We need a small floor robot for our parcel sorting hall. It takes one parcel on a tray, drives to the right crate and tips the parcel in sideways. We'd build 300 a year. Parcels weigh up to 50 kg and measure up to 400 x 300 mm on the floor. Crates stand right beside the lane with their rims 170 mm up. Bags stick, so the tray has to tip at least 60 degrees, within 1.5 s, and the robot must stay on its wheels while a full load goes over the side.

The lanes allow 600 mm length and 470 mm width, and the loading chute allows 280 mm height with the tray level. I want at least 2 m/s, and a stop within 2.5 m from top speed with a full load. It has to notice a robot or crate ahead in time for that. The floor has steps of up to 5 mm and it's dusty. Position comes from codes printed on the floor. The field is fenced, but anyone who walks up to a robot must be able to stop it. It runs an 8-hour shift on one charge. Our chargers are for 25.6 V packs, and the motors may total 600 W. Two people lift it, so 32 kg at most. A worn drive wheel should be changed in 15 minutes without stripping the robot.

We're a sheet-metal and machining shop. Tooling for the whole robot has to stay under 40,000 euros, and one fitter puts each robot together. Aim for 4,500 euros of parts and bought units per robot.

# The design

Sizes are in mm. x runs from the robot's middle toward the discharge side, y toward the tail, and heights are from the floor.

**What 50 kg does to a small robot**

1. **Load cases.** The parcel weighs 490 N. I budget 25 kg for the robot, but a sum by groups gives about 28 kg, so I calculate with 78 kg laden. If the whole parcel stands over one rear corner, that corner takes 490 N plus about 90 N of the robot's own weight. With a margin for bumps I use 660 N.

**Tipping over the side from a low body**

2. **The tray hinges at its discharge edge, at x 181 and height 205.** A pivot under the tray's middle would need little torque. But a tray edge 205 from the pivot would sink 205 x sin 60° = 178, straight through the deck. At the edge hinge, the tipped lip stays at about 197, above the 170 crate rim. The price is torque: 490 N x 0.181 m plus about 6 N m for the tray makes 95 N m.

3. **A crank and rod lift it.**
   - A gearbox on the hinge loses. An 80 mm housing there would reach x 221 and height 245, outside the flank and above the deck.
   - A chain loses too. Only 18 lie between the hinge and the shell's inside, so its pull would be 95 / 0.018 = 5.3 kN.
   - The rod acts on a 55 rocker arm and pushes with about 2.2 kN at the start. Its spherical bearings take 21.6 kN at rest.

4. **The dead centres do the work at both ends.** With a crank of 32 and a rod of 115, the tray moves 70° while the crank turns 166°. Near dead centre the rod's lever on the crank is only 6, so a full load starts with 13 N m. The motor gives 0.64 N m x 100 x 0.9 = 57.6 N m at the crank, within the gearbox's 60 N m. That is at least 97 N m at the tray, even in mid stroke, where the load's lever has already shrunk.

5. **The crank has two webs.** The rod runs 38 from the gearbox's flange, so a single web would put 2.2 kN x 0.038 m = 84 N m of bending on the output shaft. The second web runs on a stub in the rear post and shares that load. The hinge carries about 1.8 kN. Half of it on a 15 x 12 bush is 5 MPa. A small heavy parcel 150 off the middle along the hinge raises one bush to about 1.9 kN, or 11 MPa.

6. **The level tray rests on the frame.** Two rubber feet land on the deck directly above adjustable posts. The shell and the gearbox carry no parcel while driving. The tray is 3 mm 5052 sheet with four shallow lips, on an 8 mm lift plate. Its flat floor of 330 x 464 takes the largest parcel.

**Keeping both tyres pressed to an uneven floor**

7. **Each drive wheel sits on its own rocker, with a rear castor behind it.** Wheels fixed to the base among four castors could hang free over a dip. Sprung wheels lose as well: the tyres need about 400 N when laden, and springs set for that would lift the empty robot, which weighs 275 N. A rocker shares by levers instead. The wheel is 35 ahead of the pivot and the trailing castor 126 behind, so the wheel takes 126/161 = 78 % of the rocker's load, empty or full.

8. **Gearless hub motors drive it.** A 60 mm servo with brake and encoder is already 105 long before any reducer, and only 148 lie between the tyre and the centreline, where the camera sits. Stopping from 2 m/s in 2.5 m asks 78 kg x 0.8 m/s² = 62 N, or 2.5 N m per wheel. Each motor gives 5 N m rated and 12 N m peak. The axle is clamped 45 from the tyre's middle: 515 N x 45 is 23 N m, about 65 MPa at its flats.

**A body that needs little tooling**

9. **The frame is welded 5052 sheet:** a 5 mm base with 3 mm walls, 60 high and higher at the wheel arches. The hinge posts and rockers are 12 mm 6061 plate, laser-cut, with machining kept to seats, holes and pockets. That suits our shop and the cost aim better than milling them from block.

10. **The shell is 4 mm ABS, vacuum formed.** An injection mould for a body this size would use up the tooling money. Folded metal would need its rounded corners welded and ground on every robot. Only the lenses and the button pockets are moulded. One lens mould serves all four corners and one pocket mould both flanks; on the right, a plug closes the main switch's hole.

**Seeing, stopping and power**

11. **The floor camera sits midway between the wheels,** so it stays over its code while the robot turns on the spot. A ring of LEDs lights the code, and a hood keeps their reflection out of the lens. Six optical sensors in the nose see 4 m ahead and look 1° down. Square to the nose they would look 1.5° up, and only the lower part of their cone could meet a crate with a 170 rim. So their panel leans forward, and its top stands 1.7 out of the nose.

12. **Either stop button brakes first and cuts power second.** Each flank has one, because a single one is hard to reach from the other side, or while a crate stands against it. They are wired in series, and either opens the drives' quick-stop inputs. After 2 s the contactor drops and the spring brakes shut. Braking takes 2 / 1.6 = 1.25 s, so it ends under power.

13. **The pack is 25.6 V, 20 Ah, which is 512 Wh.** Three 200 W motors fill the 600 W allowance.

14. **The tray has no wiring.** Each wheel's cable leaves through its hollow axle. The cables of the front lamps and sensors pass the front wall in a bushing, and a clip on the front post holds them off the crank. Leads from the shell plug in under the deck.

**Making**
- Sheet metal parts: laser-cut, folded or rolled where needed, then anodised, powder-coated or painted. The battery strap is bent from flat bar.
- Posts, rockers, tray arms, rod and second crank web: laser-cut plate, then bored, reamed or milled.
- Crank, axle blocks and pivot blocks: milled. Pins, shaft, stub and pillars: turned, with running seats ground.
- Trim: one extruded profile, bent round the skirt.
- Bought: motors, gearbox, drives, castors, bearings, battery, computer, camera and switchgear.

**Assembly and service**
1. Weld the frame, press in its nuts, and fit the rest posts and front castors.
2. Build both drive modules on the bench and screw them on from below.
3. Fit floor lamp, camera, drives and electronics plate.
4. Build the tilt unit between its two posts and screw it to the base.
5. Strap in the battery and lay the cables.
6. Lower the finished shell, screw it on from below and plug it in.
7. Set the rest bolts and fit the deck, then the tray.

The tray comes off by four screws from above, even without power. The deck under it is the service hatch. A drive module drops out from below by four screws, once its plug is pulled under the deck.

**Check against the brief**
- 50 kg payload: to be tested. With the load on the lip, the tray sheet sees an estimated 120 to 150 MPa.
- Parcel size: met, 330 x 464 flat for 300 x 400.
- Tip angle: met, 70° against 60°. The lip itself then slopes only 55°; if bags hang on it in tests, it must be bent flatter.
- Tip time: 166° at 180°/s is 0.92 s plus acceleration; to be tested laden.
- Crate rim: met in height, with about 27 to spare. The lip reaches about 230 out from the robot's middle, so in a 470 lane the robot has to stop a little toward the crate.
- Staying on its wheels: missed if a full load hangs still on the lip. At the lip's middle it lies 0.086 m outside the line from the front castor to the left rocker's point of support, level with its pivot, and tips with 490 N x 0.086 m = 42 N m, nearer the nose with more. The robot's own weight holds with about 33 N m, so the right wheel may lift. A full load must leave in one stroke, which sticking bags won't always do. So the front castors must stand further out and be rated for more; how far they can go before a drive wheel hangs free over a dip, and whether it also takes ballast on the right, has to be worked out.
- Size: met, 535 x 424 x 251 within 600 x 470 x 280.
- Speed: met, the drives are set to 2 m/s. The motors' 300 rpm on a 160 wheel would give 2.5 m/s.
- Stopping: to be tested on a dusty floor. At rated torque, 125 N on 78 kg gives 1.25 m. With the parcel in the middle of the tray that asks a friction of about 0.34; a small heavy parcel near the nose takes weight off the tyres and asks more. If the supply fails, the brakes alone give 75 N. From 2.5 m/s that would take 3.25 m, a little less with rolling drag. So the drives are set to 2 m/s at most, laden or empty, which brings it to 2.1 m.
- Seeing ahead: to be tested. The rated range is 4 m against 1.25 m, but dust shortens it. The sensors sit at height 183 and look down by 1°, so their axis falls below a 170 rim from 0.75 m ahead. The test must show that they see nearer crates too, and that the floor's echo isn't taken for a crate.
- 5 mm steps: to be tested. They turn a rocker by under 3° of its 3.5°, but the 38 mm castors need a run-up to climb them under load. A robot that stops against a step may stick there, so larger front castors have to be looked for.
- Floor codes and dust: to be tested at 2 m/s. The base is open round the axles and under the tilt motor, so the boards may need covers.
- Stop button: met where crates stand on one side of the lane, as the other flank's button stays free. Crates against both flanks would hide both buttons, so the hall's layout has to be checked for that.
- 8 hours: 400 of 512 Wh if the average is 50 W; to be tested.
- 25.6 V and 600 W: met, with a 25.6 V pack and 3 x 200 W.
- Mass: met by estimate, 25 to 28 kg of 32; to be weighed. Stronger castors and any ballast have to fit into the rest.
- Wheel change in 15 minutes: to be tested. Tray and deck come off to reach the plug; the shell stays on.
- Parts cost and tooling: not costed; both need quotes against 4,500 and 40,000 euros before release. The formed shell, cut plate and shared lens mould serve both.
- One fitter: not shown. The shell is screwed on from below, so he needs a stand that holds the robot up, and his hours have to be timed.
- Other weak spots: a small 50 kg parcel right over one front castor slightly exceeds its 50 kg rating. A load centred more than about 145 behind the middle puts the body on the rockers' rear buffers. The nose then rises 3.5°, and the sensors may look over a crate. The pivots must move back, which takes load off the tyres, unless the chute can keep heavy parcels further forward, which has to be asked. The limit on the tray's closing force is a drive setting and no guard, so the fence stays necessary. As people may still walk up, the tilt drive needs a safety-rated torque limit for the down stroke, which this one lacks. A drive that has it and fits the space must be found, and the force on a hand has to be measured.

**It can still topple or trap a hand**

The model that follows has neither the wider and stronger front castors nor the safety-rated torque limit for the tilt drive. Both hold up its release, as does the nose that rises under a load at the tail.

design.py (build123d, millimetres) builds the pieces and their assembly, and ends with product, the parts list, where each made piece names the folder of its shop programs. Its other words: bodies: what moves as one, the first standing still; joins: how the copies of a body hold; joints: a tree, each at 0 in the pose drawn; holds_by: the pair that keeps a setting, or hand, or load; flexible: thin and springy; stops: copies that meet at the end of a range; loops: pins that close a linkage; couples: gears, screws, belts and cables; rolls: how it runs on the floor; cables: drawn only; order: each copy with the way it comes from, and how far; show: about six seconds of the product at work; along: threaded on before the wire is fixed; carries: the load of its use; yearly: how many are made in a year; spec: the ratings, loads, sizes and flows of such a product; drives: what moves each axis; tools: tool points with their payload; unit: two parts of one bought reducer or screw. Part 1 of 4:

FILE: design.py
"""Parcel sorting robot: two hub motors on rockers, four castors, and a tray that a crank tips over the left flank.

The nose points to -y, the robot's left is +x.
"""
import math
from functools import cache

from build123d import *


# ---------------------------------------------------------------- skin
WIDTH, LENGTH, CORNER = 414, 528, 60  # at the skirt's edge
SKIRT_Z, DECK_Z, DRAFT = 56, 227, 1.5
WALL = 4
BROW_Z, BROW_ANGLE, BROW_R, EDGE_R = 136, 14, 12, 7  # nose and tail lean back above the lamps
VISOR_W, VISOR_Y, VISOR_TOP, VISOR_R, VISOR_BLEND = 352, 256, 215, 10, 4  # VISOR_BLEND: where it grows out of the brow
SENSOR_Z, SENSOR_X, EYE_D, RANGER_HOLES = 183, (-156, -83, -10, 10, 83, 156), 11, 20  # each eye lies between two screws
PANEL_W, PANEL_H, PANEL_R, PANEL_T, PANEL_GAP = 328, 40, 5, 2, 0.3
SENSOR_DIP = 1  # degrees that the sensors look down: their panel is flush at its lower edge and leans out of the nose
PANEL_WINDOW = (322, 32, 3.5)
DECK_W, DECK_L, DECK_R, SEAM, DECK_INSET = 366, 458, 8, 0.7, 10  # DECK_INSET: of the flush screw in each corner
LEDGE = 14  # carries the deck
HOOK_D, HOOK_HOLES = 5, [(150, y) for y in (-90, 90)]  # a hook lifts the deck by them, and no finger goes in; they lie under the tray
DECK_BLOCK_D, DECK_BLOCK_H = 16, 10
SLOT_X, SLOT_W, SEAL_T = 113, 37, 1.5  # the tray's arms rise through it
LAMP_Z, LAMP_W, LAMP_H, LAMP_R, LAMP_PROUD = 117, 88, 15, 4, 1.5
LENS_WALL, LENS_FLANGE = 2, (90, 24)
LENS_BOSS_X, LENS_BOSS_Z, LENS_ROOT = 35, 29, 20  # from the corner's centre
POCKET_X, POCKET_Y, POCKET_Z, POCKET_W, POCKET_H, POCKET_R = 173, 167, 125, 44, 96, 8  # POCKET_X: its floor; the stop button latches 2.4 before a palm meets the flank
POCKET_WALL, BUTTON_PITCH, BUTTON_HOLE, BUTTON_NOTCH = 2.5, 46, 22.3, (3.2, 24.1)  # 22 mm panel hole to IEC 60947-5-1
CHARGE_Z, CHARGE_NOSE, CHARGE_FLANGE, CHARGE_R = 100, (70, 24), (84, 36), 5
CHARGE_PITCH, CHARGE_T, CHARGE_PROUD, CONTACT_HOLE = 36, 6, 1, 6.2
TRIM_SECTION = [(-4, -2), (1.5, -2), (3, -0.5), (3, 3), (1.5, 4.5), (0.2, 4.5), (0.2, -0.1), (-4, -0.1)]  # outward and up from the skirt's edge, with the glue's gap
TRIM_GAP = 1  # butt joint at the tail
BLOCK_D, BLOCK_H, BLOCK_SINK, BLOCK_PLAY = 25, 16, 1, 0.1  # screw blocks, cemented into seats that are routed in the wall
SHELL_HOLE = 6  # in the base: 1 of play all round each screw
INSERT_L, INSERT_FLANGE_D, INSERT_FLANGE_T, INSERT_SEAT_D = 8, 8, 1, 8.5  # the insert's flange lies flush in its block and bears on the base round that hole
SHEET, PLATE = 2, 3  # aluminium sheet; walls and steel

# ---------------------------------------------------------------- tray and its linkage
HINGE_X, HINGE_Z, TILT = 181, 205, 37
TRAY_RISE = 32  # underside above the hinge
TRAY_W, TRAY_L, LIP_R = 330, 464, 5  # the floor, between its folds
TRAY_T = 3  # the sheet alone carries a parcel over the discharge edge
SIDE_LIP, SIDE_LIP_ANGLE, END_LIP, END_LIP_ANGLE = 41, 15, 36, 12
# Half the lift plate, from the hinge: a tongue on the arms, a cross bar and two legs. The bar stands 90 back, so that near the hinge the tray keeps 10 off the deck
LIFT_OUTLINE = [(-26, 18), (-42, 18), (-56, 52), (-90, 80), (-90, 190), (-118, 190), (-136, 94), (-315, 172), (-335, 135), (-160, 20)]
LIFT_T, LIFT_R = 8, 6
TRAY_STUDS = [(x, side * y) for x, y in ((-84, 52), (-104, 115), (-104, 175), (-140, 55), (-200, 86), (-285, 134)) for side in (1, -1)]
NUT_POCKET_D, NUT_POCKET_H = 12, 6.5
LIFT_ACCESS, LIFT_SPOT = 12, 1.5  # the lift plate's screws lie in holes of the tray, which so comes off from above without power
REST_X, REST_Y, REST_D, REST_L, REST_POCKET = -130, 138, 14, 145, (21, 3)  # two posts under the deck carry the level tray
ARM_R, ARM_T, ARM_Y, ARM_HUB = 68, 11.5, 5, 15  # ARM_Y: inner face; no finger goes between the arms
ARM_THROAT, ARM_FROM, ARM_TO, ARM_SCREWS = 30, 10, -46, (36, 54)  # the throat clears the shell's rim
ROCKER, CRANK, ROD = 55, 32, 115
ROD_W, ROD_EYE = 14, 13.5
OVERTRAVEL = 1  # degrees from the level tray to dead centre: it always reaches its rests
CRANK_X, CRANK_Z = 85, 128
CRANK_T, CRANK_R, CRANK_EYE, CRANK_HUB_D, CRANK_HUB_H, SET_SCREW_Z = 14, 18, 11, 34, 14.5, 10
CHEEK_T, CHEEK_R, CHEEK_EYE, CHEEK_PLAY, CRANK_FLOAT = 10, 14, 10, 0.03, 0.5  # the crank's second web, on a stub of the rear post
TIE_R, TIE_ANGLE, CRANK_PIN_L, TIE_PIN_L = 25, 55, 40, 30  # a second pin ties the webs, on the side that the rod never sweeps
STUB_COLLAR, STUB_SPIGOT = 30, 14
SHAFT_D, SHAFT_L, COLLAR_D = 15, 76, 19
SHAFT_SEAT = SHAFT_D - 0.02  # f7: it runs in the bushes, and the arms slide on
SLEEVE_D, SLEEVE_FLANGE, SLEEVE_T, HINGE_BUSH_L, CHEEK_BUSH_L = 17, 23, 1, 12, 9  # flanged composite bushes to ISO 3547
HINGE_FLOAT = 0.2  # on each side; only machined faces lie between the posts
POST_Y, POST_T, POST_BOSS = 26, 12, 14  # POST_Y: inner face
POST_BACK, POST_CHIN = 34, 167  # the chin clears the left wheel arch
FRONT_FEET, REAR_FEET, POST_DOWEL = (44, 90, 122), (44, 88), 67
PILLARS, PILLAR_D, SPIGOT_D, SPIGOT_H = [(44, 89), (185, 177)], 14, 10, 3
PIN_D, PIN_L, BALL_D, BALL_W, JOINT_D, JOINT_W = 10, 32, 16, 9, 19, 6  # spherical plain bearings GE 10 C to ISO 12240-1
LOOM_Z, P_CLIP_SCREW = 107, 14  # the clip that keeps the nose's cables off the crank
GEARBOX_D, GEARBOX_L, GEARBOX_PILOT, GEARBOX_SHAFT, FLANGE_PCD = 80, 100, 60, 20, 70
MOTOR_W, MOTOR_L, BRAKE_L, ENCODER_L, MOTOR_SHAFT, MOTOR_PILOT = 60, 65, 23, 17, 14, 50
RATIO = 100

# ---------------------------------------------------------------- running gear
WHEEL_X, WHEEL_Y, WHEEL_D, WHEEL_W, RIM_D = 173, 55, 160, 50, 96
AXLE_D, AXLE_FLATS, AXLE_SHOULDER = 16, 14, 45  # the shoulder lies so far inboard of the tyre's middle
HUB_BRAKE_D, HUB_BRAKE_W, HUB_DISC = 70, 15.5, (32, 66, 3.2)  # the disc's bore, outside and thickness
CLAMP_L, CLAMP_W, CLAMP_GAP, CAP_T = 26, 56, 0.5, 12  # the block ends CLAMP_GAP under the axle's flat, so that the cap squeezes
CLAMP_HOLES, CLAMP_DOWELS = (13, 30), 44
FRONT_CASTOR, CASTOR_D, CASTOR_W, CASTOR_H, TRAIL = (84, -200), 38, 22, 50, 13
REAR_CASTOR = (150, 203)  # in the lee of the drive wheel
CASTOR_RACE, CASTOR_PLATE, CASTOR_HOLES, PAD_WINDOW = 38, (48, 60), (36, 48), (22, 34)
# The body stands on the two front castors and on the pivots of two rockers. Each rocker has a hub motor ahead of its pivot and a rear castor behind it, and gives
# the wheel 78 % of what it carries: the tyres bear 54 % of the weight, empty or laden. It rides midway between two buffers, and follows a rise or a dip of 7
SWING_Z, SWING_T, SWING_R = 43, 12, 3
SWING_NOSE, SWING_NECK = [(72, 66), (72, 42), (100, 42)], (137, 142, 166)  # SWING_NECK: where the arm bends outward, on its outer edge and twice on its inner
TAIL_ROOT_R, TAIL_ROOM, TAIL_WINDOW_Y = 2, 3, 150  # the castor's plate lies in a rebate of the tail, which rises into a window of the base
PIVOT_X, PIVOT_Y, PIVOT_D, PIVOT_HUB, PIVOT_FLOAT = (57, 135), 90, 8, 28, 0.3  # PIVOT_X: the two blocks of a rocker; PIVOT_FLOAT: at each
PIVOT_BLOCK, PIVOT_NOSE, PIVOT_SLANT, PIVOT_HOLES = (12, 50, 20), 9, 7, (17, 35)  # the slant clears the wheel's brake; PIVOT_HOLES: behind the pin
BUSH_D, BUSH_FLANGE_T = 10, 1
CLIP_D, CLIP_W, CLIP_LAND = 6, 0.75, 2.25  # groove to DIN 6799
BUFFER_D, BUFFER_H, BUFFER_POCKET, BUFFER_X, BUFFER_ARM = 20, 5, (21, 2.5), (86, 110), 33  # BUFFER_X: ahead of the pivot, and behind it

# ---------------------------------------------------------------- frame and equipment
BASE_Z, BASE_T, BASE_INSET = 60, 5, 7
FLOOR_Z = BASE_Z + BASE_T
SIDE_X, SIDE_FROM, SIDE_TO, WALL_H = 141, -196, 146, 60  # SIDE_X: inner face
FRONT_WALL_Y, REAR_WALL_Y = -160, 95  # front faces
TAB, SIDE_TABS, CROSS_TABS = 20, (-182, -90), (-75, 75)
BUSHING_D, LOOM_X = 20, 27
WELL_X, WELL_L, AXLE_BAY_X, AXLE_BAY_W = 146, 170, 98.5, 80  # axle block and brake rise through the bay
ARCH_T, ARCH_W = 1.5, 54
WINDOW_D, WINDOW_LAP, LAMP_POSTS, LAMP_POST_H = 56, 4, 52, 16
CAMERA_W, CAMERA_Z, CAMERA_HOLES, BRACKET_W, BRACKET_HOLES, BRACKET_Z = 30, 112, 22, 56, 42, 95
HOOD_D, HOOD_WALL, HOOD_L = 25, 2, 26  # stands on the window, between the lamp and the lens
BATTERY, BATTERY_X, BATTERY_Y, FOAM_T, FOAM_SQUEEZE = (130, 165, 120), -53, -70, 6, (1, 2)
BATTERY_SOCKETS, BATTERY_SOCKET = [(-50, 40), (50, 60), (-50, 68), (22, 68)], 16  # plus, minus, CAN with the on/off input, and both poles of the charge port
STRAP_W, STRAP_L, STRAP_HOLES, CRADLE_H = 40, 174, (160, 22), 22
SHELF_W, SHELF_TO, SHELF_TAB, SHELF_Z = 184, 230, (104, 52), 125  # it lies on the rear cross member, and its tab carries the switchgear
SHELF_POSTS = [(-84, 106), (84, 106), (-84, 150), (24, 208)]
DRIVE, DRIVE_HOLES, DRIVE_PLUGS = (100, 26, 60), [(-45, 0), (45, 0)], {"motor": 28, "signal": 0, "supply": -28}  # on edge, plugs up, under the open hatch
DRIVE_SPOTS = [(108, 152, -90), (-108, 152, -90), (-84, -200, 0)]  # left wheel, right wheel, tilt
SWITCHGEAR_AT, SWITCHGEAR_HOLES = {"Contactor": (-27, 70, 0), "Fuse block": (24, 70, 0), "Charge diode": (50, 113, 90)}, 40
RAIL, RAIL_AT, RAIL_HOLES = (45, 35, 7.5), (-168.5, -104), 25  # top-hat rail to EN 60715
RELAY, RELAY_X, END_STOP = (22.5, 99, 114.5), -158, (9.5, 50, 36)
FUSE_HOLES = 64
BOARD_T, BOARD_EDGE, STANDOFF_H = 1.6, 4, 8
POWER_BOARD, MOTION_BOARD = (110, 68), (96, 62)
COMPUTER, COMPUTER_PATTERN, COMPUTER_HOLE = (85, 56), (58, 49, -10), 2.7  # the Raspberry Pi B format: M2.5 on 58 x 49, 10 off the middle, away from the jacks
COMPUTER_JACKS, COMPUTER_HEADER = [(-19, 17.5, 13.2, 16), (-1, 17.5, 13.2, 16), (17.75, 21, 16, 13.5)], (51, 5, 8.5)  # two USB stacks and the network: place, length, width, height
POWER_AT, MOTION_AT, COMPUTER_AT = (-36, 194, 0), (60, 178, 90), (-31, 129, 180)  # x, y and turn
SENSOR_BOARD, LAMP_BOARD, FLOOR_LAMP, FLOOR_LAMP_HOLE, RANGER_DEPTH = (332, 32), (82, 14), 60, 28, 14
POWER_SOCKETS = {"in": (-44, 0), "relay": (-28, -27), "12V": (48, 12), "5V": (48, -12)}
MOTION_SOCKETS = {"12V": (-42, 8), "stop": (-42, -10), "sensors": (-28, -26), "floor lamp": (-14, -26), "computer": (0, -26), "level": (14, -26), "tipped": (28, -26),
                  "CAN": (-28, 26), "rear right": (-12, 26), "front right": (2, 26), "front left": (16, 26), "rear left": (30, 26)}
SENSOR_SOCKET, FLOOR_LAMP_SOCKET, SOCKET_H = (40, 0), (24, 0), 6

# ---------------------------------------------------------------- standard sizes
PITCH = {3: 0.5, 4: 0.7, 5: 0.8, 6: 1, 8: 1.25}
CLEAR = {3: 3.4, 4: 4.5, 5: 5.5, 6: 6.6, 8: 9}
CAP_HEAD = {4: (7, 3), 5: (8.5, 4), 6: (10, 5), 8: (13, 6)}  # ISO 4762: head, key
CLINCH = {4: (7.9, 5.4), 5: (8.7, 6.4)}  # body, hole
INSERT_HOLE = {3: 4, 4: 5.6}  # heat-set inserts: M3 plain, M4 flanged
DRILL_POINT = 118
STANDOFF_HOLE, DOWEL_D, DOWEL_L = 4.2, 4, 10
PRESS, PRESS_PIN = 0.02, 0.03  # so much smaller is the hole of a dowel or a bearing, and of the rod's pin
COUNTERSINK_M3, COUNTERSINK_M6, COUNTERBORE_M6 = 6.8, 13.5, (11, 6.5)  # ISO 10642, ISO 4762
WASHER_M4 = (4.3, 9, 0.8)  # ISO 7089

UP, DOWN, LEFT, RIGHT, AFT, FORE = (0, 0, 1), (0, 0, -1), (1, 0, 0), (-1, 0, 0), (0, 1, 0), (0, -1, 0)
RISING, HANGING = (Align.CENTER, Align.CENTER, Align.MIN), (Align.CENTER, Align.CENTER, Align.MAX)
SIDES = (1, -1)


def at(x, y, z, up=UP, along=None):
    """A place whose own z points up, and whose own x along."""
    return Plane((x, y, z), x_dir=along or (AFT if up[0] else LEFT), z_dir=up).location


def standing(spot, z):
    """An upright place from its x, y and turn."""
    return Location((*spot[:2], z), (0, 0, spot[2]))


def polar(r, angle, centre=(0, 0)):
    return centre[0] + r * math.cos(math.radians(angle)), centre[1] + r * math.sin(math.radians(angle))


def bearing_of(a, b):
    return math.degrees(math.atan2(b[1] - a[1], b[0] - a[0])) % 360


def corner_angle(a, b, opposite):
    return math.degrees(math.acos((a * a + b * b - opposite * opposite) / (2 * a * b)))


def grid(w, h, x=0, y=0):
    return [(x + sx * w / 2, y + sy * h / 2) for sx in SIDES for sy in SIDES]


def lean(z):
    """How far the shell's wall has leant in at this height."""
    return (z - SKIRT_Z) * math.tan(math.radians(DRAFT))


def slope(side, angle, y, z):
    """A face of the nose (side -1) or the tail (1) that leans back."""
    return Plane((0, side * y, z), x_dir=(-side, 0, 0), z_dir=(0, side * polar(1, angle)[0], polar(1, angle)[1]))


def crank_at(rocker):
    """The crank's angle for an angle of the rocker."""
    pin = polar(ROCKER, rocker, HINGE)
    return bearing_of(CRANK_AXIS, pin) + corner_angle(CRANK, math.dist(CRANK_AXIS, pin), ROD)


# The crank stands just short of dead centre with the tray level, and at the other dead centre with it tipped by 70 degrees.
HINGE, CRANK_AXIS = (HINGE_X, HINGE_Z), (CRANK_X, CRANK_Z)
SPAN = math.dist(HINGE, CRANK_AXIS)
ROCKER_LOWEST, ROCKER_TIPPED = (bearing_of(HINGE, CRANK_AXIS) - corner_angle(SPAN, ROCKER, ROD + side * CRANK) for side in (-1, 1))
ROCKER_LEVEL = ROCKER_LOWEST - OVERTRAVEL
CRANK_LEVEL, CRANK_ANGLE = crank_at(ROCKER_LEVEL), crank_at(ROCKER_LEVEL - TILT)
CRANK_TIPPED = bearing_of(CRANK_AXIS, polar(ROCKER, ROCKER_TIPPED, HINGE))
ROCKER_PIN, CRANK_PIN = polar(ROCKER, ROCKER_LEVEL - TILT, HINGE), polar(CRANK, CRANK_ANGLE, CRANK_AXIS)
END_SWITCHES = [tuple(round(v, 1) for v in polar(CRANK, angle, CRANK_AXIS)) for angle in (CRANK_LEVEL, CRANK_TIPPED)]
ARM_PIN = polar(ROCKER, 180 - ROCKER_LEVEL)
ARM_TOP = TRAY_RISE - LIFT_T
CRANK_PINS = [(-CRANK, 0), polar(TIE_R, 180 + TIE_ANGLE)]
FLANGE_HOLES = [polar(FLANGE_PCD / 2, angle) for angle in range(45, 360, 90)]
LIFT_SCREWS = [(-x, side * (ARM_Y + ARM_T / 2)) for x in ARM_SCREWS for side in SIDES]
REST_POSTS, RESTS = ([(x, side * REST_Y) for side in SIDES] for x in (REST_X, REST_X - HINGE_X))

NOSE = slope(-1, -SENSOR_DIP, VISOR_Y + PANEL_H / 2 * math.tan(math.radians(DRAFT + SENSOR_DIP)), SENSOR_Z)
TAIL = slope(1, DRAFT, LENGTH / 2 - lean(CHARGE_Z), CHARGE_Z)
FLANK, RIGHT_FLANK = (Plane((side * POCKET_X, POCKET_Y, POCKET_Z), x_dir=(0, side, 0), z_dir=(side, 0, 0)) for side in SIDES)
CORNERS = [Plane((sx * (WIDTH / 2 - CORNER), sy * (LENGTH / 2 - CORNER), LAMP_Z), x_dir=(-sy, sx, 0), z_dir=(sx, sy, 0)) for sy in (-1, 1) for sx in SIDES]
BLOCK_X, BLOCK_Y = (size / 2 - WALL + BLOCK_SINK - BLOCK_D / 2 for size in (WIDTH, LENGTH))
SHELL_SCREWS = [(side * BLOCK_X, y) for y in (-150, -58) for side in SIDES] + grid(260, 2 * BLOCK_Y)
DECK_SCREWS = grid(DECK_W - 2 * DECK_INSET, DECK_L - 2 * DECK_INSET)
SWING_TOP, PIVOT_Z = SWING_Z + SWING_T, SWING_Z + SWING_T / 2
CLAMP_X = WHEEL_X - AXLE_SHOULDER - CLAMP_L / 2
SWING_INNER, SWING_OUTER = (x + side * (PIVOT_BLOCK[0] / 2 + BUSH_FLANGE_T + PIVOT_FLOAT) for x, side in zip(PIVOT_X, SIDES))
TAIL_INNER, TAIL_OUTER, TAIL_FROM, TAIL_TO = (middle + side * size / 2 for middle, size in zip(REAR_CASTOR, CASTOR_PLATE) for side in (-1, 1))
BUFFERS = [(x, PIVOT_Y - side * BUFFER_ARM) for x, side in zip(BUFFER_X, SIDES)]
CLAMPS = [at(side * CLAMP_X, WHEEL_Y, SWING_TOP) for side in SIDES]
PIVOTS = [at(side * x, PIVOT_Y, BASE_Z, DOWN, RIGHT) for side in SIDES for x in PIVOT_X]
CASTORS = [at(side * x, y, CASTOR_H, along=FORE) for x, y in (FRONT_CASTOR, REAR_CASTOR) for side in SIDES]
CASTOR_PLATES = CASTORS[:2] + [castor * Rot(0, 0, 90) for castor in CASTORS[2:]]
DRIVES = [standing(spot, FLOOR_Z) for spot in DRIVE_SPOTS]
FEET = [(x, side * (POST_Y + POST_T / 2)) for side, row in ((-1, FRONT_FEET), (1, REAR_FEET)) for x in row]
STRAP_H = BATTERY[2] + 2 * FOAM_T - sum(FOAM_SQUEEZE)  # two pads below, one above
STRAP_SPAN = BATTERY[0] + PLATE + 1


def in_plan(places, spots):
    """Where the spots of each place lie on the base plate."""
    return [tuple((place * Pos(*spot)).position)[:2] for place in places for spot in spots]


def corner_holes(size):
    return grid(size[0] - 2 * BOARD_EDGE, size[1] - 2 * BOARD_EDGE)


BOARD_HOLES = [hole for size, spot in ((POWER_BOARD, POWER_AT), (MOTION_BOARD, MOTION_AT)) for hole in in_plan([standing(spot, 0)], corner_holes(size))]
COMPUTER_HOLES = in_plan([standing(COMPUTER_AT, 0)], grid(*COMPUTER_PATTERN))
SWITCHGEAR_SPOTS = in_plan([standing(spot, 0) for spot in SWITCHGEAR_AT.values()], [(0, side * SWITCHGEAR_HOLES / 2) for side in SIDES])
CLAMP_PINS = [(0, side * CLAMP_DOWELS / 2) for side in SIDES]
PIVOT_BOLTS, PIVOT_DOWEL = [(0, y) for y in PIVOT_HOLES], (0, sum(PIVOT_HOLES) / 2)
AXLE_SCREWS, AXLE_DOWELS = in_plan(CLAMPS, grid(*CLAMP_HOLES)), in_plan(CLAMPS, CLAMP_PINS)
CASTOR_SCREWS, TAIL_SCREWS = (in_plan(plates, grid(*CASTOR_HOLES)) for plates in (CASTOR_PLATES[:2], CASTOR_PLATES[2:]))
PIVOT_SCREWS = in_plan(PIVOTS, PIVOT_BOLTS)
BASE_DOWELS = [(POST_DOWEL, side * (POST_Y + POST_T / 2)) for side in (-1, 1)] + in_plan(PIVOTS, [PIVOT_DOWEL])
DRIVE_SCREWS, STRAP_SCREWS = in_plan(DRIVES, DRIVE_HOLES), grid(*STRAP_HOLES, BATTERY_X, BATTERY_Y)
RAIL_SCREWS = [(RAIL_AT[0] + side * RAIL_HOLES / 2, RAIL_AT[1]) for side in SIDES]
BASE_M4 = DRIVE_SCREWS + STRAP_SCREWS + RAIL_SCREWS


# ================================================================ outlines
def folded(corners, thickness):
    """The section of a bent sheet whose middle runs through the corners; its inside radius is one thickness."""
    with BuildSketch() as section:
        with BuildLine():
            FilletPolyline(*corners, radius=1.5 * thickness)
        trace(line_width=thickness)
    return section.sketch


def rounded(corners, radius):
    with BuildSketch() as outline:
        with BuildLine():
            FilletPolyline(*corners, radius=radius, close=True)
        make_face()
    return outline.sketch


def lobes(*circles):
    """The outline that a belt takes round circles (centre, radius), which are listed anticlockwise."""
    pairs = list(zip(circles, circles[1:] + circles[:1]))
    normals = [bearing_of(a, b) - math.degrees(math.acos((ra - rb) / math.dist(a, b))) for (a, ra), (b, rb) in pairs]
    with BuildSketch() as outline:
        with BuildLine():
            for ((a, ra), (b, rb)), before, after in zip(pairs, normals[-1:] + normals, normals):
                CenterArc(a, ra, before, (after - before) % 360)
                Line(polar(ra, after, a), polar(rb, after, b))
        make_face()
    return outline.sketch


def turned(profile):
    """The half section (r, z) of a round piece."""
    with BuildSketch(Plane.XZ) as section:
        with BuildLine():
            Polyline(*profile, close=True)
        make_face()
    return section.sketch


@cache
def skirt(inset):
    """The drafted body, so far under the shell's skin."""
    with BuildPart() as body:
        with BuildSketch(Plane.XY.offset(SKIRT_Z)):
            RectangleRounded(WIDTH - 2 * inset, LENGTH - 2 * inset, CORNER - inset)
        extrude(amount=DECK_Z - inset - SKIRT_Z, taper=DRAFT)
    return body.part


@cache
def hood(inset):
    """The same with its sloping brows and the sensors' visor."""
    spread = lean(SENSOR_Z) - lean(BROW_Z) - inset
    with BuildPart() as visor:
        with BuildSketch(Plane.XY.offset(BROW_Z)):
            Rectangle(VISOR_W + 2 * spread, 2 * (VISOR_Y + spread))
        extrude(amount=VISOR_TOP - inset - BROW_Z, taper=DRAFT)
        fillet(visor.edges().filter_by_position(Axis.Z, BROW_Z + 1, DECK_Z), VISOR_R - inset)
        split(bisect_by=Plane.XZ.offset(LENGTH / 2 - CORNER))
    brows = [slope(side, BROW_ANGLE, LENGTH / 2 - lean(BROW_Z), BROW_Z).offset(-inset) for side in SIDES]
    with BuildPart() as body:
        add(skirt(inset))
        for brow in brows:
            split(bisect_by=brow, keep=Keep.BOTTOM)
        fillet([e for brow in brows for e in body.faces().filter_by(brow)[0].edges() if e.center().Z < DECK_Z - inset - 1], BROW_R - inset)
        fillet(body.faces().sort_by(Axis.Z)[-1].edges(), EDGE_R - inset)
        add(visor.part)
        fillet(body.edges(Select.NEW), VISOR_BLEND + inset)
    return body.part


def deck_opening():
    with BuildSketch() as opening:
        RectangleRounded(DECK_W - 2 * LEDGE, DECK_L - 2 * LEDGE, DECK_R)
        with Locations((DECK_W / 2 + SEAM - 2 * LEDGE, 0)):
            RectangleRounded(4 * LEDGE, SLOT_W + DECK_R, DECK_R / 2)  # the arms swing through the ledge
    return opening.sketch


# ================================================================ shell and what is fixed to it
@cache
def make_shell():
    with BuildPart() as shell:
        add(hood(0))
        add(hood(WALL), mode=Mode.SUBTRACT)
        with BuildSketch(Plane.XY.offset(DECK_Z)):
            RectangleRounded(DECK_W + 2 * SEAM, DECK_L + 2 * SEAM, DECK_R + SEAM)
        extrude(amount=-SHEET, mode=Mode.SUBTRACT)
        with BuildSketch(Plane.XY.offset(DECK_Z)):
            add(deck_opening())
            with Locations(*DECK_SCREWS):
                Circle(CLEAR[3] / 2)
        extrude(amount=-WALL - 1, mode=Mode.SUBTRACT)
        with Locations(*[at(x, y, FLOOR_Z + BLOCK_H) for x, y in SHELL_SCREWS]):
            Cylinder((BLOCK_D + BLOCK_PLAY) / 2, FLOOR_Z + BLOCK_H - SKIRT_Z, align=HANGING, mode=Mode.SUBTRACT)  # the blocks' seats
        with BuildSketch(NOSE):
            RectangleRounded(PANEL_W + 2 * PANEL_GAP, PANEL_H + 2 * PANEL_GAP, PANEL_R + PANEL_GAP)
        extrude(amount=PANEL_T, both=True, mode=Mode.SUBTRACT)
        with BuildSketch(NOSE):
            RectangleRounded(*PANEL_WINDOW)
        extrude(amount=-WALL - PANEL_T, mode=Mode.SUBTRACT)
        with BuildSketch(*[corner.offset(LENS_ROOT) for corner in CORNERS]):
            RectangleRounded(LAMP_W, LAMP_H, LAMP_R)
        extrude(amount=CORNER, mode=Mode.SUBTRACT)
        with BuildSketch(FLANK, RIGHT_FLANK):
            RectangleRounded(POCKET_W, POCKET_H, POCKET_R)
        extrude(amount=CORNER, mode=Mode.SUBTRACT)
        with BuildSketch(TAIL):
            RectangleRounded(CHARGE_NOSE[0] + 2 * PANEL_GAP, CHARGE_NOSE[1] + 2 * PANEL_GAP, CHARGE_R + PANEL_GAP)
        extrude(amount=WALL + 1, both=True, mode=Mode.SUBTRACT)
    return shell.part


@cache
def make_deck():
    with BuildPart() as deck:
        with BuildSketch():
            RectangleRounded(DECK_W, DECK_L, DECK_R)
            with Locations((DECK_W / 2, 0)):
                RectangleRounded(DECK_W - 2 * SLOT_X, SLOT_W, SHEET, mode=Mode.SUBTRACT)
        extrude(amount=SHEET)
        with Locations(*HOOK_HOLES):
            Hole(HOOK_D / 2)
        with Locations(*[(x, y, SHEET) for x, y in DECK_SCREWS]):
            CounterSinkHole(CLEAR[3] / 2, COUNTERSINK_M3 / 2, counter_sink_angle=90)
    return deck.part


def make_deck_block():
    return make_ring(INSERT_HOLE[3], DECK_BLOCK_D, DECK_BLOCK_H)


@cache
def make_slot_seal():
    """Closes the gap round the tray's arms."""
    reach, rim, wipe = 54, 10, 1.5
    with BuildPart() as seal:
        with BuildSketch():
            with Locations(((reach - rim) / 2, 0)):
                RectangleRounded(reach + rim, SLOT_W + 2 * rim, 3)
            with Locations((reach + wipe, 0)):
                Rectangle(2 * reach, SLOT_W - 2 * wipe, mode=Mode.SUBTRACT)
        extrude(amount=SEAL_T)
    return seal.part


@cache
def make_trim():
    x, y = WIDTH / 2 - CORNER, LENGTH / 2 - CORNER
    with BuildPart() as trim:
        with BuildLine() as path:
            FilletPolyline((TRIM_GAP / 2, y + CORNER), (x + CORNER, y + CORNER), (x + CORNER, -y - CORNER), (-x - CORNER, -y - CORNER), (-x - CORNER, y + CORNER),
                           (-TRIM_GAP / 2, y + CORNER), radius=CORNER)
        with BuildSketch(Plane((TRIM_GAP / 2, y + CORNER, 0), x_dir=AFT, z_dir=LEFT)):
            Polygon(*TRIM_SECTION, align=None)
        sweep(path=path.wire())
    return trim.part


@cache
def make_sensor_panel():
    with BuildPart() as panel:
        with BuildSketch():
            RectangleRounded(PANEL_W, PANEL_H, PANEL_R)
        extrude(amount=PANEL_T)
        with Locations(*[(x, 0) for x in SENSOR_X]):
            Hole(EYE_D / 2)
            with GridLocations(0, RANGER_HOLES, 1, 2):
                Hole(CLEAR[3] / 2)
    return panel.part


def in_corner(inset):
    """The drafted body as a lamp sees it, from its corner's centre."""
    return CORNERS[0].location.inverse() * skirt(inset)


@cache
def lens_block(wall):
    """The lens as it stands out of its window, solid; with a wall, the hollow in it."""
    with BuildPart() as block:
        with BuildSketch(Plane.XY.offset(LENS_ROOT)):
            RectangleRounded(LAMP_W - 2 * wall, LAMP_H - 2 * wall, LAMP_R - wall)
        extrude(amount=CORNER - LENS_ROOT, taper=1)
        add(in_corner(wall - LAMP_PROUD), mode=Mode.INTERSECT)
    return block.part


@cache
def make_lens():
    with BuildPart() as bosses:
        with BuildSketch(Plane.XY.offset(LENS_BOSS_Z)):
            with GridLocations(2 * LENS_BOSS_X, 0, 2, 1):
                Circle(2.2)
        extrude(amount=CORNER - LENS_BOSS_Z, taper=-0.75)
        add(in_corner(LENS_WALL / 2 - LAMP_PROUD), mode=Mode.INTERSECT)
    with BuildPart() as lens:
        with BuildSketch(Plane.XY.offset(LENS_ROOT)):
            RectangleRounded(*LENS_FLANGE, LAMP_R)
        extrude(amount=CORNER - LENS_ROOT, taper=-1)
        add(in_corner(WALL), mode=Mode.INTERSECT)
        add(lens_block(0))
        add(in_corner(WALL + LENS_WALL), mode=Mode.SUBTRACT)
        add(lens_block(LENS_WALL), mode=Mode.SUBTRACT)
        add(bosses.part)
        with Locations(*[(side * LENS_BOSS_X, 0, LENS_BOSS_Z) for side in SIDES]):
            Cone(1.8 / 2, 1.5 / 2, 15, align=RISING, mode=Mode.SUBTRACT)  # pilots of the board's screws
    return lens.part


def in_flank(inset):
    """The drafted body as the pocket sees it, from its floor."""
    return FLANK.location.inverse() * skirt(inset)


@cache
def pocket_block(wall):
    """The pocket's hollow; with a wall, its outside. Both widen by 1 degree toward the mouth."""
    with BuildPart() as block:
        with BuildSketch(Plane.XY.offset(WIDTH / 2 - WALL - POCKET_X)):
            RectangleRounded(POCKET_W + 2 * wall, POCKET_H + 2 * wall, POCKET_R + wall)
        extrude(amount=POCKET_X + WALL - WIDTH / 2 - wall, taper=1)
        fillet(block.edges().group_by(Axis.Z)[0], 1 + wall)
    return block.part


@cache
def make_button_pocket():
    with BuildPart() as pocket:
        with BuildSketch():
            RectangleRounded(POCKET_W + 2 * POCKET_WALL, POCKET_H + 2 * POCKET_WALL + 10, POCKET_WALL)  # the flange that is cemented to the shell
        extrude(amount=CORNER, taper=-1)
        add(in_flank(WALL + POCKET_WALL), mode=Mode.SUBTRACT)
        add(pocket_block(POCKET_WALL))
        add(in_flank(WALL), mode=Mode.INTERSECT)
        add(pocket_block(0), mode=Mode.SUBTRACT)
        with GridLocations(0, BUTTON_PITCH, 1, 2):
            Hole(BUTTON_HOLE / 2)
        with Locations((0, -BUTTON_PITCH / 2)):
            Box(BUTTON_NOTCH[0], BUTTON_NOTCH[1] - BUTTON_HOLE / 2, POCKET_WALL, align=(Align.CENTER, Align.MIN, Align.MAX), mode=Mode.SUBTRACT)  # keeps the main switch from turning
    return pocket.part


def make_shell_block():
    with BuildPart() as block:
        Cylinder(BLOCK_D / 2, BLOCK_H, align=RISING)
        with Locations(at(0, 0, INSERT_FLANGE_T, DOWN)):
            CounterSinkHole(INSERT_HOLE[4] / 2, INSERT_SEAT_D / 2, counter_sink_angle=DRILL_POINT)  # the flange's recess; the drill's cone under it takes the melt
    return block.part


@cache
def make_charge_block():
    with BuildPart() as block:
        with BuildSketch():
            RectangleRounded(*CHARGE_FLANGE, CHARGE_R)
        extrude(amount=CHARGE_T)
        with BuildSketch(Plane.XY.offset(CHARGE_T)):
            RectangleRounded(*CHARGE_NOSE, CHARGE_R)
        extrude(amount=WALL + CHARGE_PROUD)
        with GridLocations(CHARGE_PITCH, 0, 2, 1):
            Hole(CONTACT_HOLE / 2)
    return block.part


CONTACT_PROFILE = [(0, 3), (7, 3), (8, 2), (8, 0), (3, 0), (3, -6), (2.3, -6), (2.3, -8), (3, -8), (3, -21.3), (2.3, -22), (0, -22)]


@cache
def make_charge_contact():
    with BuildPart() as contact:
        revolve(turned(CONTACT_PROFILE), Axis.Z)  # M6 from the relief to the tip
    return contact.part


# ================================================================ tray and linkage
def lipped(floor, lip, angle):
    """A section through the tray: its floor between two lips."""
    x, z = polar(lip, angle, (floor / 2, TRAY_T / 2))
    return folded([(-x, z), (-floor / 2, TRAY_T / 2), (floor / 2, TRAY_T / 2), (x, z)], TRAY_T)


@cache
def make_tray():
    with BuildPart() as tray:
        extrude(Plane.XZ * lipped(TRAY_W, SIDE_LIP, SIDE_LIP_ANGLE), amount=TRAY_L / 2 - TRAY_T, both=True)
        extrude(Plane.YZ * lipped(TRAY_L, END_LIP, END_LIP_ANGLE), amount=TRAY_W / 2 - TRAY_T, both=True)
        fillet([e for e in tray.edges().filter_by(GeomType.LINE) if abs(e.length - TRAY_T) < 0.01 and e.center().Z > 2 * TRAY_T], LIP_R)
        with Locations(*[(x + HINGE_X, y) for x, y in TRAY_STUDS]):
            Hole(4 / 2)  # flush studs
        with Locations(*[(x + HINGE_X, y) for x, y in LIFT_SCREWS]):
            Hole(LIFT_ACCESS / 2)
    return tray.part


@cache
def make_lift_plate():
    with BuildPart() as plate:
        extrude(rounded(LIFT_OUTLINE + [(x, -y) for x, y in LIFT_OUTLINE[::-1]], LIFT_R), amount=LIFT_T, dir=UP)
        with Locations(*[(x, y, LIFT_T) for x, y in LIFT_SCREWS]):
            CounterBoreHole(CLEAR[6] / 2, LIFT_ACCESS / 2, LIFT_SPOT)
        with Locations(*[at(x, y, 0, DOWN) for x, y in TRAY_STUDS]):
            CounterBoreHole(CLEAR[4] / 2, NUT_POCKET_D / 2, NUT_POCKET_H)
        with Locations(*[at(x, y, 0, DOWN) for x, y in RESTS]):
            Hole(REST_POCKET[0] / 2, REST_POCKET[1])
    return plate.part


REST_TAP, REST_DRILL = 19, 22


@cache
def make_rest_post():
    with BuildPart() as rest:
        Cylinder(REST_D / 2, REST_L, align=RISING)
        chamfer(rest.edges().filter_by(GeomType.CIRCLE), 0.4)
        with Locations(at(0, 0, REST_L), at(0, 0, 0, DOWN)):
            Hole(6 / 2, REST_TAP)
            Hole(5 / 2, REST_DRILL)
    return rest.part


def arm_outline(top):
    """A sector about the hinge, with a throat for the shell's rim; x points to the tray's free edge."""
    with BuildSketch() as outline:
        with BuildLine():
            rim = [(math.sqrt(r * r - top * top), top) for r in (ARM_R, ARM_THROAT)]
            Line(*rim)
            RadiusArc(rim[1], polar(ARM_THROAT, ARM_FROM), ARM_THROAT)
            Line(polar(ARM_THROAT, ARM_FROM), polar(ARM_HUB, ARM_FROM))
            heel = ARM_TO - math.degrees(math.acos(ARM_HUB / ARM_R))
            CenterArc((0, 0), ARM_HUB, ARM_FROM, 360 + heel - ARM_FROM)
            Line(polar(ARM_HUB, heel), polar(ARM_R, ARM_TO))
            RadiusArc(polar(ARM_R, ARM_TO), rim[0], -ARM_R)
        make_face()
        fillet([v for v in outline.vertices() if abs(bearing_of((0, 0), (v.X, v.Y)) - ARM_FROM) < 0.1 or v.Y < -ARM_R / 2], 5)
    return outline.sketch


ARM_TAP, ARM_DRILL = 15.5, 18.5  # depths


@cache
def make_tray_arm():
    with BuildPart() as arm:
        extrude(arm_outline(ARM_TOP), amount=ARM_T, dir=UP)
        with Locations((0, 0, ARM_T)):
            CounterSinkHole(SHAFT_D / 2, SHAFT_D / 2 + 0.4, counter_sink_angle=90)
            with Locations(ARM_PIN):
                CounterSinkHole((PIN_D - PRESS_PIN) / 2, PIN_D / 2 + 0.4, counter_sink_angle=90)
        Box(SHAFT_D / 2 + 2.3, 5, ARM_T, align=(Align.MIN, Align.CENTER, Align.MIN), mode=Mode.SUBTRACT)  # keyway to DIN 6885
        with Locations(*[at(x, ARM_TOP, ARM_T / 2, AFT) for x in ARM_SCREWS]):
            Hole(6 / 2, ARM_TAP)
            Hole(5 / 2, ARM_DRILL)
    return arm.part


KEY_Y, KEY_L = ARM_Y + ARM_T / 2, 10
SHAFT_HALF = [(COLLAR_D / 2, ARM_Y - 0.5), (COLLAR_D / 2 - 0.5, ARM_Y), (SHAFT_SEAT / 2, ARM_Y), (SHAFT_SEAT / 2, SHAFT_L / 2 - 1), (SHAFT_D / 2 - 1, SHAFT_L / 2), (0, SHAFT_L / 2)]


def both_ways(half):
    return [(r, -z) for r, z in half[::-1]] + half


@cache
def make_hinge_shaft():
    with BuildPart() as shaft:
        revolve(turned(both_ways(SHAFT_HALF)), Axis.Z)
        with BuildSketch(Plane.YZ.offset(SHAFT_D / 2 - 3)):  # keyways to DIN 6885
            with GridLocations(0, 2 * KEY_Y, 1, 2):
                SlotOverall(KEY_L, 5, rotation=90)
        extrude(amount=3, mode=Mode.SUBTRACT)
    return shaft.part


HINGE_SPACER = (SHAFT_D + 0.25, 18.5, POST_Y - SLEEVE_T - HINGE_FLOAT - ARM_Y - ARM_T)  # bore, outside, length


@cache
def make_ring(bore, outside, length):
    with BuildPart() as ring:
        Cylinder(outside / 2, length, align=RISING)
        Hole(bore / 2)
    return ring.part


def make_hinge_spacer():
    return make_ring(*HINGE_SPACER)


ROD_EYES = [(0, 0), (ROD, 0)]


def rod_outline():
    with BuildSketch() as outline:
        with Locations(*ROD_EYES):
            Circle(ROD_EYE)
        Rectangle(ROD, ROD_W, align=(Align.MIN, Align.CENTER))
        fillet([v for v in outline.vertices() if abs(abs(v.Y) - ROD_W / 2) < 0.01], 6)
    return outline.sketch


@cache
def make_rod():
    with BuildPart() as rod:
        extrude(rod_outline(), amount=JOINT_W, dir=UP)
        with Locations(*[(x, y, JOINT_W) for x, y in ROD_EYES]):
            CounterSinkHole((JOINT_D - PRESS) / 2, JOINT_D / 2 + 0.3, counter_sink_angle=90)
    return rod.part


POST_FRONT_X = HINGE_X + POST_BOSS
FRONT_POST = [(POST_BACK, FLOOR_Z), (132, FLOOR_Z), (132, 140), (150, POST_CHIN), (POST_FRONT_X, POST_CHIN), (POST_FRONT_X, HINGE_Z + POST_BOSS), (174, HINGE_Z + POST_BOSS),
              (52, 173), (POST_BACK, 143)]
REAR_POST = [(POST_BACK, FLOOR_Z), (97, FLOOR_Z), (97, 105), (137, POST_CHIN), (POST_FRONT_X, POST_CHIN), (POST_FRONT_X, HINGE_Z + POST_BOSS), (168, HINGE_Z + POST_BOSS),
             (88, 167), (POST_BACK, 101)]
POST_WINDOW = [(126, 174), (162, 179), (156, 197)]
LOOM_TAP, LOOM_DRILL = 9, 12
FOOT_TAP, FOOT_DRILL, DOWEL_DEPTH, PILOT_DEPTH, HUB_HOLE = 13.5, 16.5, DOWEL_L - BASE_T, 3.5, 37


def post_outline(corners, window=None, foot=FLOOR_Z):
    """A post as seen from the nose; it is round about the hinge."""
    with BuildSketch() as outline:
        Polygon(*[(x, foot if z == FLOOR_Z else z) for x, z in corners], align=None)
        fillet([v for v in outline.vertices() if v.Y > HINGE_Z], POST_BOSS)
        fillet([v for v in outline.vertices() if FLOOR_Z < v.Y < HINGE_Z - 1], 8)
        if window:
            add(rounded(window, 4), mode=Mode.SUBTRACT)
    return outline.sketch


def post(outline, feet, inner):
    """inner: the face that locates the bush's flange and the pillars; the foot's holes lie midway through the plate's thickness."""
    flip = inner.y_axis.direction.Y
    with BuildPart() as plate:
        extrude(outline, amount=POST_T, dir=UP)
        with Locations(inner * Pos(HINGE_X, flip * HINGE_Z)):
            CounterSinkHole(SLEEVE_D / 2, SLEEVE_D / 2 + SLEEVE_T, counter_sink_angle=90)
        with Locations(*[inner * Pos(x, flip * z) for x, z in PILLARS]):
            CounterBoreHole(CLEAR[6] / 2, SPIGOT_D / 2, SPIGOT_H + 0.5)
        with Locations(*[at(x, FLOOR_Z, POST_T / 2, FORE) for x in feet]):
            Hole(6 / 2, FOOT_TAP)
            Hole(5 / 2, FOOT_DRILL)
        with Locations(at(POST_DOWEL, FLOOR_Z, POST_T / 2, FORE)):
            Hole((DOWEL_D - PRESS) / 2, DOWEL_DEPTH + 1)
    return plate.part


@cache
def make_front_post():
    with BuildPart() as plate:
        add(post(post_outline(FRONT_POST, POST_WINDOW), FRONT_FEET, at(0, 0, 0, DOWN)))
        with Locations((*CRANK_AXIS, POST_T)):
            CounterBoreHole(HUB_HOLE / 2, GEARBOX_PILOT / 2, PILOT_DEPTH)  # the gearbox's pilot
        with Locations(*[at(CRANK_X + x, CRANK_Z + z, 0, DOWN) for x, z in FLANGE_HOLES]):
            CounterBoreHole(CLEAR[6] / 2, COUNTERBORE_M6[0] / 2, COUNTERBORE_M6[1])
        with Locations(at(POST_BACK, LOOM_Z + P_CLIP_SCREW, POST_T / 2, RIGHT)):
            Hole(4 / 2, LOOM_TAP)
            Hole(3.3 / 2, LOOM_DRILL)
    return plate.part


@cache
def make_rear_post():
    with BuildPart() as plate:
        add(post(post_outline(REAR_POST), REAR_FEET, at(0, 0, POST_T)))
        with Locations((*CRANK_AXIS, POST_T)):
            CounterBoreHole(CLEAR[8] / 2, STUB_SPIGOT / 2, SPIGOT_H + 0.5)
        with Locations(*END_SWITCHES):
            Hole(8 / 2)  # M8 x 1
    return plate.part


PILLAR_TAP, PILLAR_DRILL = 14, 17
PILLAR_HALF = [(PILLAR_D / 2, POST_Y - 0.4), (PILLAR_D / 2 - 0.4, POST_Y), (SPIGOT_D / 2 - 0.02, POST_Y), (SPIGOT_D / 2 - 0.02, POST_Y + SPIGOT_H - 0.5),
               (SPIGOT_D / 2 - 0.52, POST_Y + SPIGOT_H), (0, POST_Y + SPIGOT_H)]


@cache
def make_pillar():
    with BuildPart() as pillar:
        revolve(turned(both_ways(PILLAR_HALF)), Axis.Z)
        with Locations(at(0, 0, POST_Y + SPIGOT_H), at(0, 0, -POST_Y - SPIGOT_H, DOWN)):
            Hole(6 / 2, PILLAR_TAP)
            Hole(5 / 2, PILLAR_DRILL)
    return pillar.part


def crank_outline(boss=CRANK_R, eye=CRANK_EYE):
    return lobes(((0, 0), boss), *[(pin, eye) for pin in CRANK_PINS])


@cache
def make_crank():
    with BuildPart() as crank:
        extrude(crank_outline(), amount=CRANK_T, dir=UP)
        Cylinder(CRANK_HUB_D / 2, CRANK_T + CRANK_HUB_H, align=RISING)
        with Locations((0, 0, CRANK_T + CRANK_HUB_H)):
            CounterSinkHole(GEARBOX_SHAFT / 2, GEARBOX_SHAFT / 2 + 0.4, counter_sink_angle=90)
        Box(GEARBOX_SHAFT / 2 + 2.8, 6, CRANK_T + CRANK_HUB_H, align=(Align.MIN, Align.CENTER, Align.MIN), mode=Mode.SUBTRACT)  # keyway to DIN 6885
        with Locations(*[at(x, y, 0, DOWN) for x, y in CRANK_PINS]):
            CounterSinkHole((PIN_D - PRESS) / 2, PIN_D / 2 + 0.3, counter_sink_angle=90)
        with Locations(at(0, 0, SET_SCREW_Z, LEFT)):
            Cylinder(5 / 2, GEARBOX_SHAFT, align=RISING, mode=Mode.SUBTRACT)  # M5 set screw on the key
    return crank.part


@cache
def make_crank_cheek():
    with BuildPart() as cheek:
        extrude(crank_outline(CHEEK_R, CHEEK_EYE), amount=CHEEK_T, dir=UP)
        with Locations(at(0, 0, 0, DOWN)):
            CounterSinkHole(SLEEVE_D / 2, SLEEVE_D / 2 + SLEEVE_T, counter_sink_angle=90)
        with Locations(*[(x, y, CHEEK_T) for x, y in CRANK_PINS]):
            CounterSinkHole((PIN_D + CHEEK_PLAY) / 2, PIN_D / 2 + 0.3, counter_sink_angle=90)
    return cheek.part


STUB_SHOULDER = POST_Y - BALL_W / 2 - CHEEK_T - SLEEVE_T - CRANK_FLOAT  # it shuts cheek, rod and crank in against the gearbox
STUB_L, STUB_TAP, STUB_DRILL = STUB_SHOULDER + CHEEK_T, 13.5, 17
STUB_FOOT = [(STUB_SPIGOT / 2 - 0.51, -SPIGOT_H), (STUB_SPIGOT / 2 - 0.01, 0.5 - SPIGOT_H), (STUB_SPIGOT / 2 - 0.01, 0), (STUB_COLLAR / 2 - 0.5, 0), (STUB_COLLAR / 2, 0.5)]
STUB_JOURNAL = [(STUB_COLLAR / 2, STUB_SHOULDER - 0.5), (STUB_COLLAR / 2 - 0.5, STUB_SHOULDER), (SHAFT_SEAT / 2, STUB_SHOULDER), (SHAFT_SEAT / 2, STUB_L - 1), (SHAFT_D / 2 - 1, STUB_L)]

@cache
def make_crank_stub():
    with BuildPart() as stub:
        revolve(turned([(0, -SPIGOT_H), *STUB_FOOT, *STUB_JOURNAL, (0, STUB_L)]), Axis.Z)
        with Locations(at(0, 0, -SPIGOT_H, DOWN)):
            Hole(8 / 2, STUB_TAP)
            Hole(6.8 / 2, STUB_DRILL)
    return stub.part


# ================================================================ frame
def tail_window(side):
    inner, outer, end = TAIL_INNER - TAIL_ROOM, TAIL_OUTER + TAIL_ROOM, TAIL_TO + TAIL_ROOM
    corners = [(SWING_NOSE[-1][0], TAIL_WINDOW_Y), (REAR_CASTOR[0], TAIL_WINDOW_Y), (outer, TAIL_FROM - TAIL_ROOM), (outer, end), (inner, end), (inner, TAIL_FROM - TAIL_ROOM)]
    return rounded([(side * x, y) for x, y in corners[::side]], TAIL_ROOM)


@cache
def make_base_plate():
    play = 0.6  # of the walls' tabs in their slots
    with BuildPart() as base:
        with BuildSketch():
            RectangleRounded(WIDTH - 2 * BASE_INSET, LENGTH - 2 * BASE_INSET, CORNER - BASE_INSET)
            with Locations(*[(side * (WELL_X + WHEEL_W), WHEEL_Y) for side in SIDES]):
                RectangleRounded(2 * WHEEL_W, WELL_L, 6, mode=Mode.SUBTRACT)
            with Locations(*[(side * (SIDE_X + PLATE / 2), y) for side in SIDES for y in SIDE_TABS]):
                Rectangle(PLATE + play, TAB + play, mode=Mode.SUBTRACT)
            with Locations(*[(x, y + PLATE / 2) for x in CROSS_TABS for y in (FRONT_WALL_Y, REAR_WALL_Y)]):
                Rectangle(TAB + play, PLATE + play, mode=Mode.SUBTRACT)
            with Locations(*[(side * WELL_X, WHEEL_Y) for side in SIDES]):
                RectangleRounded(2 * (WELL_X - AXLE_BAY_X), AXLE_BAY_W, 4, mode=Mode.SUBTRACT)
            add([tail_window(side) for side in SIDES], mode=Mode.SUBTRACT)
            with Locations((BATTERY_X, BATTERY_Y)):
                RectangleRounded(BATTERY[0] - 40, 50, 12, mode=Mode.SUBTRACT)
            with Locations((71, -100)):  # air for the tilt motor
                with GridLocations(14, 0, 4, 1):
                    SlotOverall(70, 7, rotation=90, mode=Mode.SUBTRACT)
        extrude(amount=BASE_T)
        for d, spots in ((WINDOW_D, [(0, WHEEL_Y)]), (CLEAR[6], FEET), (SHELL_HOLE, SHELL_SCREWS), (CLEAR[4], SHELF_POSTS), (CLINCH[4][1], BASE_M4),
                         (CLINCH[5][1], CASTOR_SCREWS + PIVOT_SCREWS), (STANDOFF_HOLE, grid(LAMP_POSTS, LAMP_POSTS, 0, WHEEL_Y)), (DOWEL_D + 0.1, BASE_DOWELS)):
            with Locations(*spots):
                Hole(d / 2)
        with Locations(*[at(x, y, 0, DOWN) for x, y in REST_POSTS]):
            CounterSinkHole(CLEAR[6] / 2, COUNTERSINK_M6 / 2, counter_sink_angle=90)  # flush, as the right rocker rides under one
    return base.part


def wall_outline(start, end, tabs):
    with BuildSketch() as outline:
        Polygon((start, FLOOR_Z), (end, FLOOR_Z), (end, FLOOR_Z + WALL_H), (start, FLOOR_Z + WALL_H), align=None)
        fillet(outline.vertices().group_by(Axis.Y)[-1], PLATE)
        with Locations(*[(x, FLOOR_Z) for x in tabs]):
            Rectangle(TAB, 2 * (BASE_T - 0.5))
    return outline.sketch


ARCH_R, ARCH_LEG = WELL_L / 2, WHEEL_D / 2 - FLOOR_Z  # ARCH_R: inside


@cache
def make_side_wall():
    with BuildPart() as wall:
        with BuildSketch():
            with Locations((WHEEL_Y, WHEEL_D / 2)):
                Circle(ARCH_R + ARCH_T)  # closes the wheel arch
            split(bisect_by=Plane.XZ.offset(-WHEEL_D / 2), keep=Keep.BOTTOM)
            add(wall_outline(SIDE_FROM, SIDE_TO, SIDE_TABS))
            with Locations((WHEEL_Y, FLOOR_Z)):
                SlotCenterToCenter(2 * ARCH_LEG, AXLE_BAY_W, rotation=90, mode=Mode.SUBTRACT)  # the wheel's brake passes
            with Locations(*[(y, FLOOR_Z + WALL_H / 2) for y in (-125, -70)]):
                SlotOverall(42, 26, mode=Mode.SUBTRACT)
        extrude(amount=PLATE)
    return wall.part


@cache
def make_wheel_arch():
    middle = ARCH_R + ARCH_T / 2
    with BuildPart() as arch:
        with BuildSketch():
            with BuildLine():
                Line((middle, -ARCH_LEG), (middle, 0))
                CenterArc((0, 0), middle, 0, 180)
                Line((-middle, 0), (-middle, -ARCH_LEG))
            trace(line_width=ARCH_T)
        extrude(amount=ARCH_W, dir=UP)
    return arch.part


@cache
def make_front_cross_member():
    with BuildPart() as wall:
        with BuildSketch():
            add(wall_outline(-SIDE_X, SIDE_X, CROSS_TABS))
            with Locations(CRANK_AXIS):
                RectangleRounded(MOTOR_W + 10, MOTOR_W + 10, 10, mode=Mode.SUBTRACT)  # the tilt motor lies in it
        extrude(amount=PLATE)
        with Locations((LOOM_X, LOOM_Z)):
            Hole(BUSHING_D / 2)
    return wall.part


@cache
def make_rear_cross_member():
    with BuildPart() as wall:
        extrude(wall_outline(-SIDE_X, SIDE_X, CROSS_TABS), amount=PLATE, dir=UP)
        with Locations(*[(side * BRACKET_HOLES / 2, BRACKET_Z) for side in SIDES]):
            Hole(CLINCH[4][1] / 2)
    return wall.part


AXLE_SEAT = WHEEL_D / 2 - AXLE_FLATS / 2 - SWING_TOP
CLAMP_H = AXLE_SEAT + AXLE_FLATS - CLAMP_GAP


@cache
def make_axle_block():
    with BuildPart() as block:
        Box(CLAMP_L, CLAMP_W, CLAMP_H, align=RISING)
        with Locations((0, 0, AXLE_SEAT)):
            Box(CLAMP_L, AXLE_D + 0.1, CLAMP_H, align=RISING, mode=Mode.SUBTRACT)
        with GridLocations(*CLAMP_HOLES, 2, 2):
            Hole(CLEAR[5] / 2)  # the cap's screws go through into the rocker
        with Locations(*[at(x, y, 0, DOWN) for x, y in CLAMP_PINS]):
            Hole((DOWEL_D - PRESS) / 2, DOWEL_DEPTH + 1)
    return block.part


@cache
def make_axle_cap():
    with BuildPart() as cap:
        with BuildSketch():
            RectangleRounded(CLAMP_L, CLAMP_W, 3)
        extrude(amount=CAP_T)
        with GridLocations(*CLAMP_HOLES, 2, 2):
            Hole(CLEAR[5] / 2)
    return cap.part


def rocker_outline(side):
    """The axle's seat, a hub between the two pivot blocks, and an arm that passes the tyre and ends over the rear castor."""
    nose, seat, (outer_bend, *inner_bends) = WHEEL_Y - CLAMP_W / 2, SWING_NOSE[-1][0], SWING_NECK
    corners = [(seat, nose), (SWING_OUTER, nose), (SWING_OUTER, outer_bend), (TAIL_OUTER, TAIL_FROM), (TAIL_OUTER, TAIL_TO), (TAIL_INNER, TAIL_TO), (TAIL_INNER, inner_bends[1]),
               (seat, inner_bends[0]), (SWING_INNER, PIVOT_Y + PIVOT_HUB / 2), (SWING_INNER, PIVOT_Y - PIVOT_HUB / 2), *SWING_NOSE]
    return rounded([(side * x, y) for x, y in corners[::side]], SWING_R)


def on_side(side, spots):
    return [(x, y) for x, y in spots if x * side > 0]


TAIL_ROOT = TAIL_FROM - TAIL_ROOT_R - 0.5


def rocker(side):
    with BuildPart() as arm:
        extrude(rocker_outline(side), amount=SWING_T, dir=UP)
        with BuildSketch(Plane.YZ):
            with Locations((TAIL_ROOT, CASTOR_H - SWING_Z)):
                RectangleRounded(2 * CASTOR_PLATE[1], SWING_T, TAIL_ROOT_R, align=(Align.MIN, Align.MAX))
        extrude(amount=WIDTH / 2, both=True, mode=Mode.SUBTRACT)  # the castor's rebate
        for d, spots in ((5, AXLE_SCREWS), (DOWEL_D + 0.1, AXLE_DOWELS), (CLEAR[5], TAIL_SCREWS)):  # the axle's screws go into M5
            with Locations(*on_side(side, spots)):
                Hole(d / 2)
        with Locations(*[(side * x, y, SWING_T) for x, y in BUFFERS]):
            Hole(BUFFER_POCKET[0] / 2, BUFFER_POCKET[1])
        with Locations(*[at(side * x, PIVOT_Y, SWING_T / 2, (side * way, 0, 0)) for x, way in ((SWING_INNER, -1), (SWING_OUTER, 1))]):
            CounterSinkHole(PIVOT_D / 2, PIVOT_D / 2 + 0.4, counter_sink_angle=90)
    return arm.part


@cache
def make_left_rocker():
    return rocker(1)


@cache
def make_right_rocker():
    return rocker(-1)


@cache
def make_castor_pad():
    with BuildPart() as pad:
        with BuildSketch():
            RectangleRounded(*CASTOR_PLATE, 5)
            RectangleRounded(*PAD_WINDOW, 8, mode=Mode.SUBTRACT)
        extrude(amount=BASE_Z - CASTOR_H)
        with GridLocations(*CASTOR_HOLES, 2, 2):
            Hole(CLEAR[5] / 2)
    return pad.part


def pivot_outline():
    """A pivot block from the side: it hangs from its seat at 0, and the pin lies near its nose."""
    _, length, height = PIVOT_BLOCK
    with BuildSketch(Plane.YZ) as outline:
        with Locations((-PIVOT_NOSE, 0)):
            Rectangle(length, height, align=(Align.MIN, Align.MIN))
        chamfer(outline.vertices().sort_by_distance((-PIVOT_NOSE, 0, 0))[0], PIVOT_SLANT)
    return outline.sketch
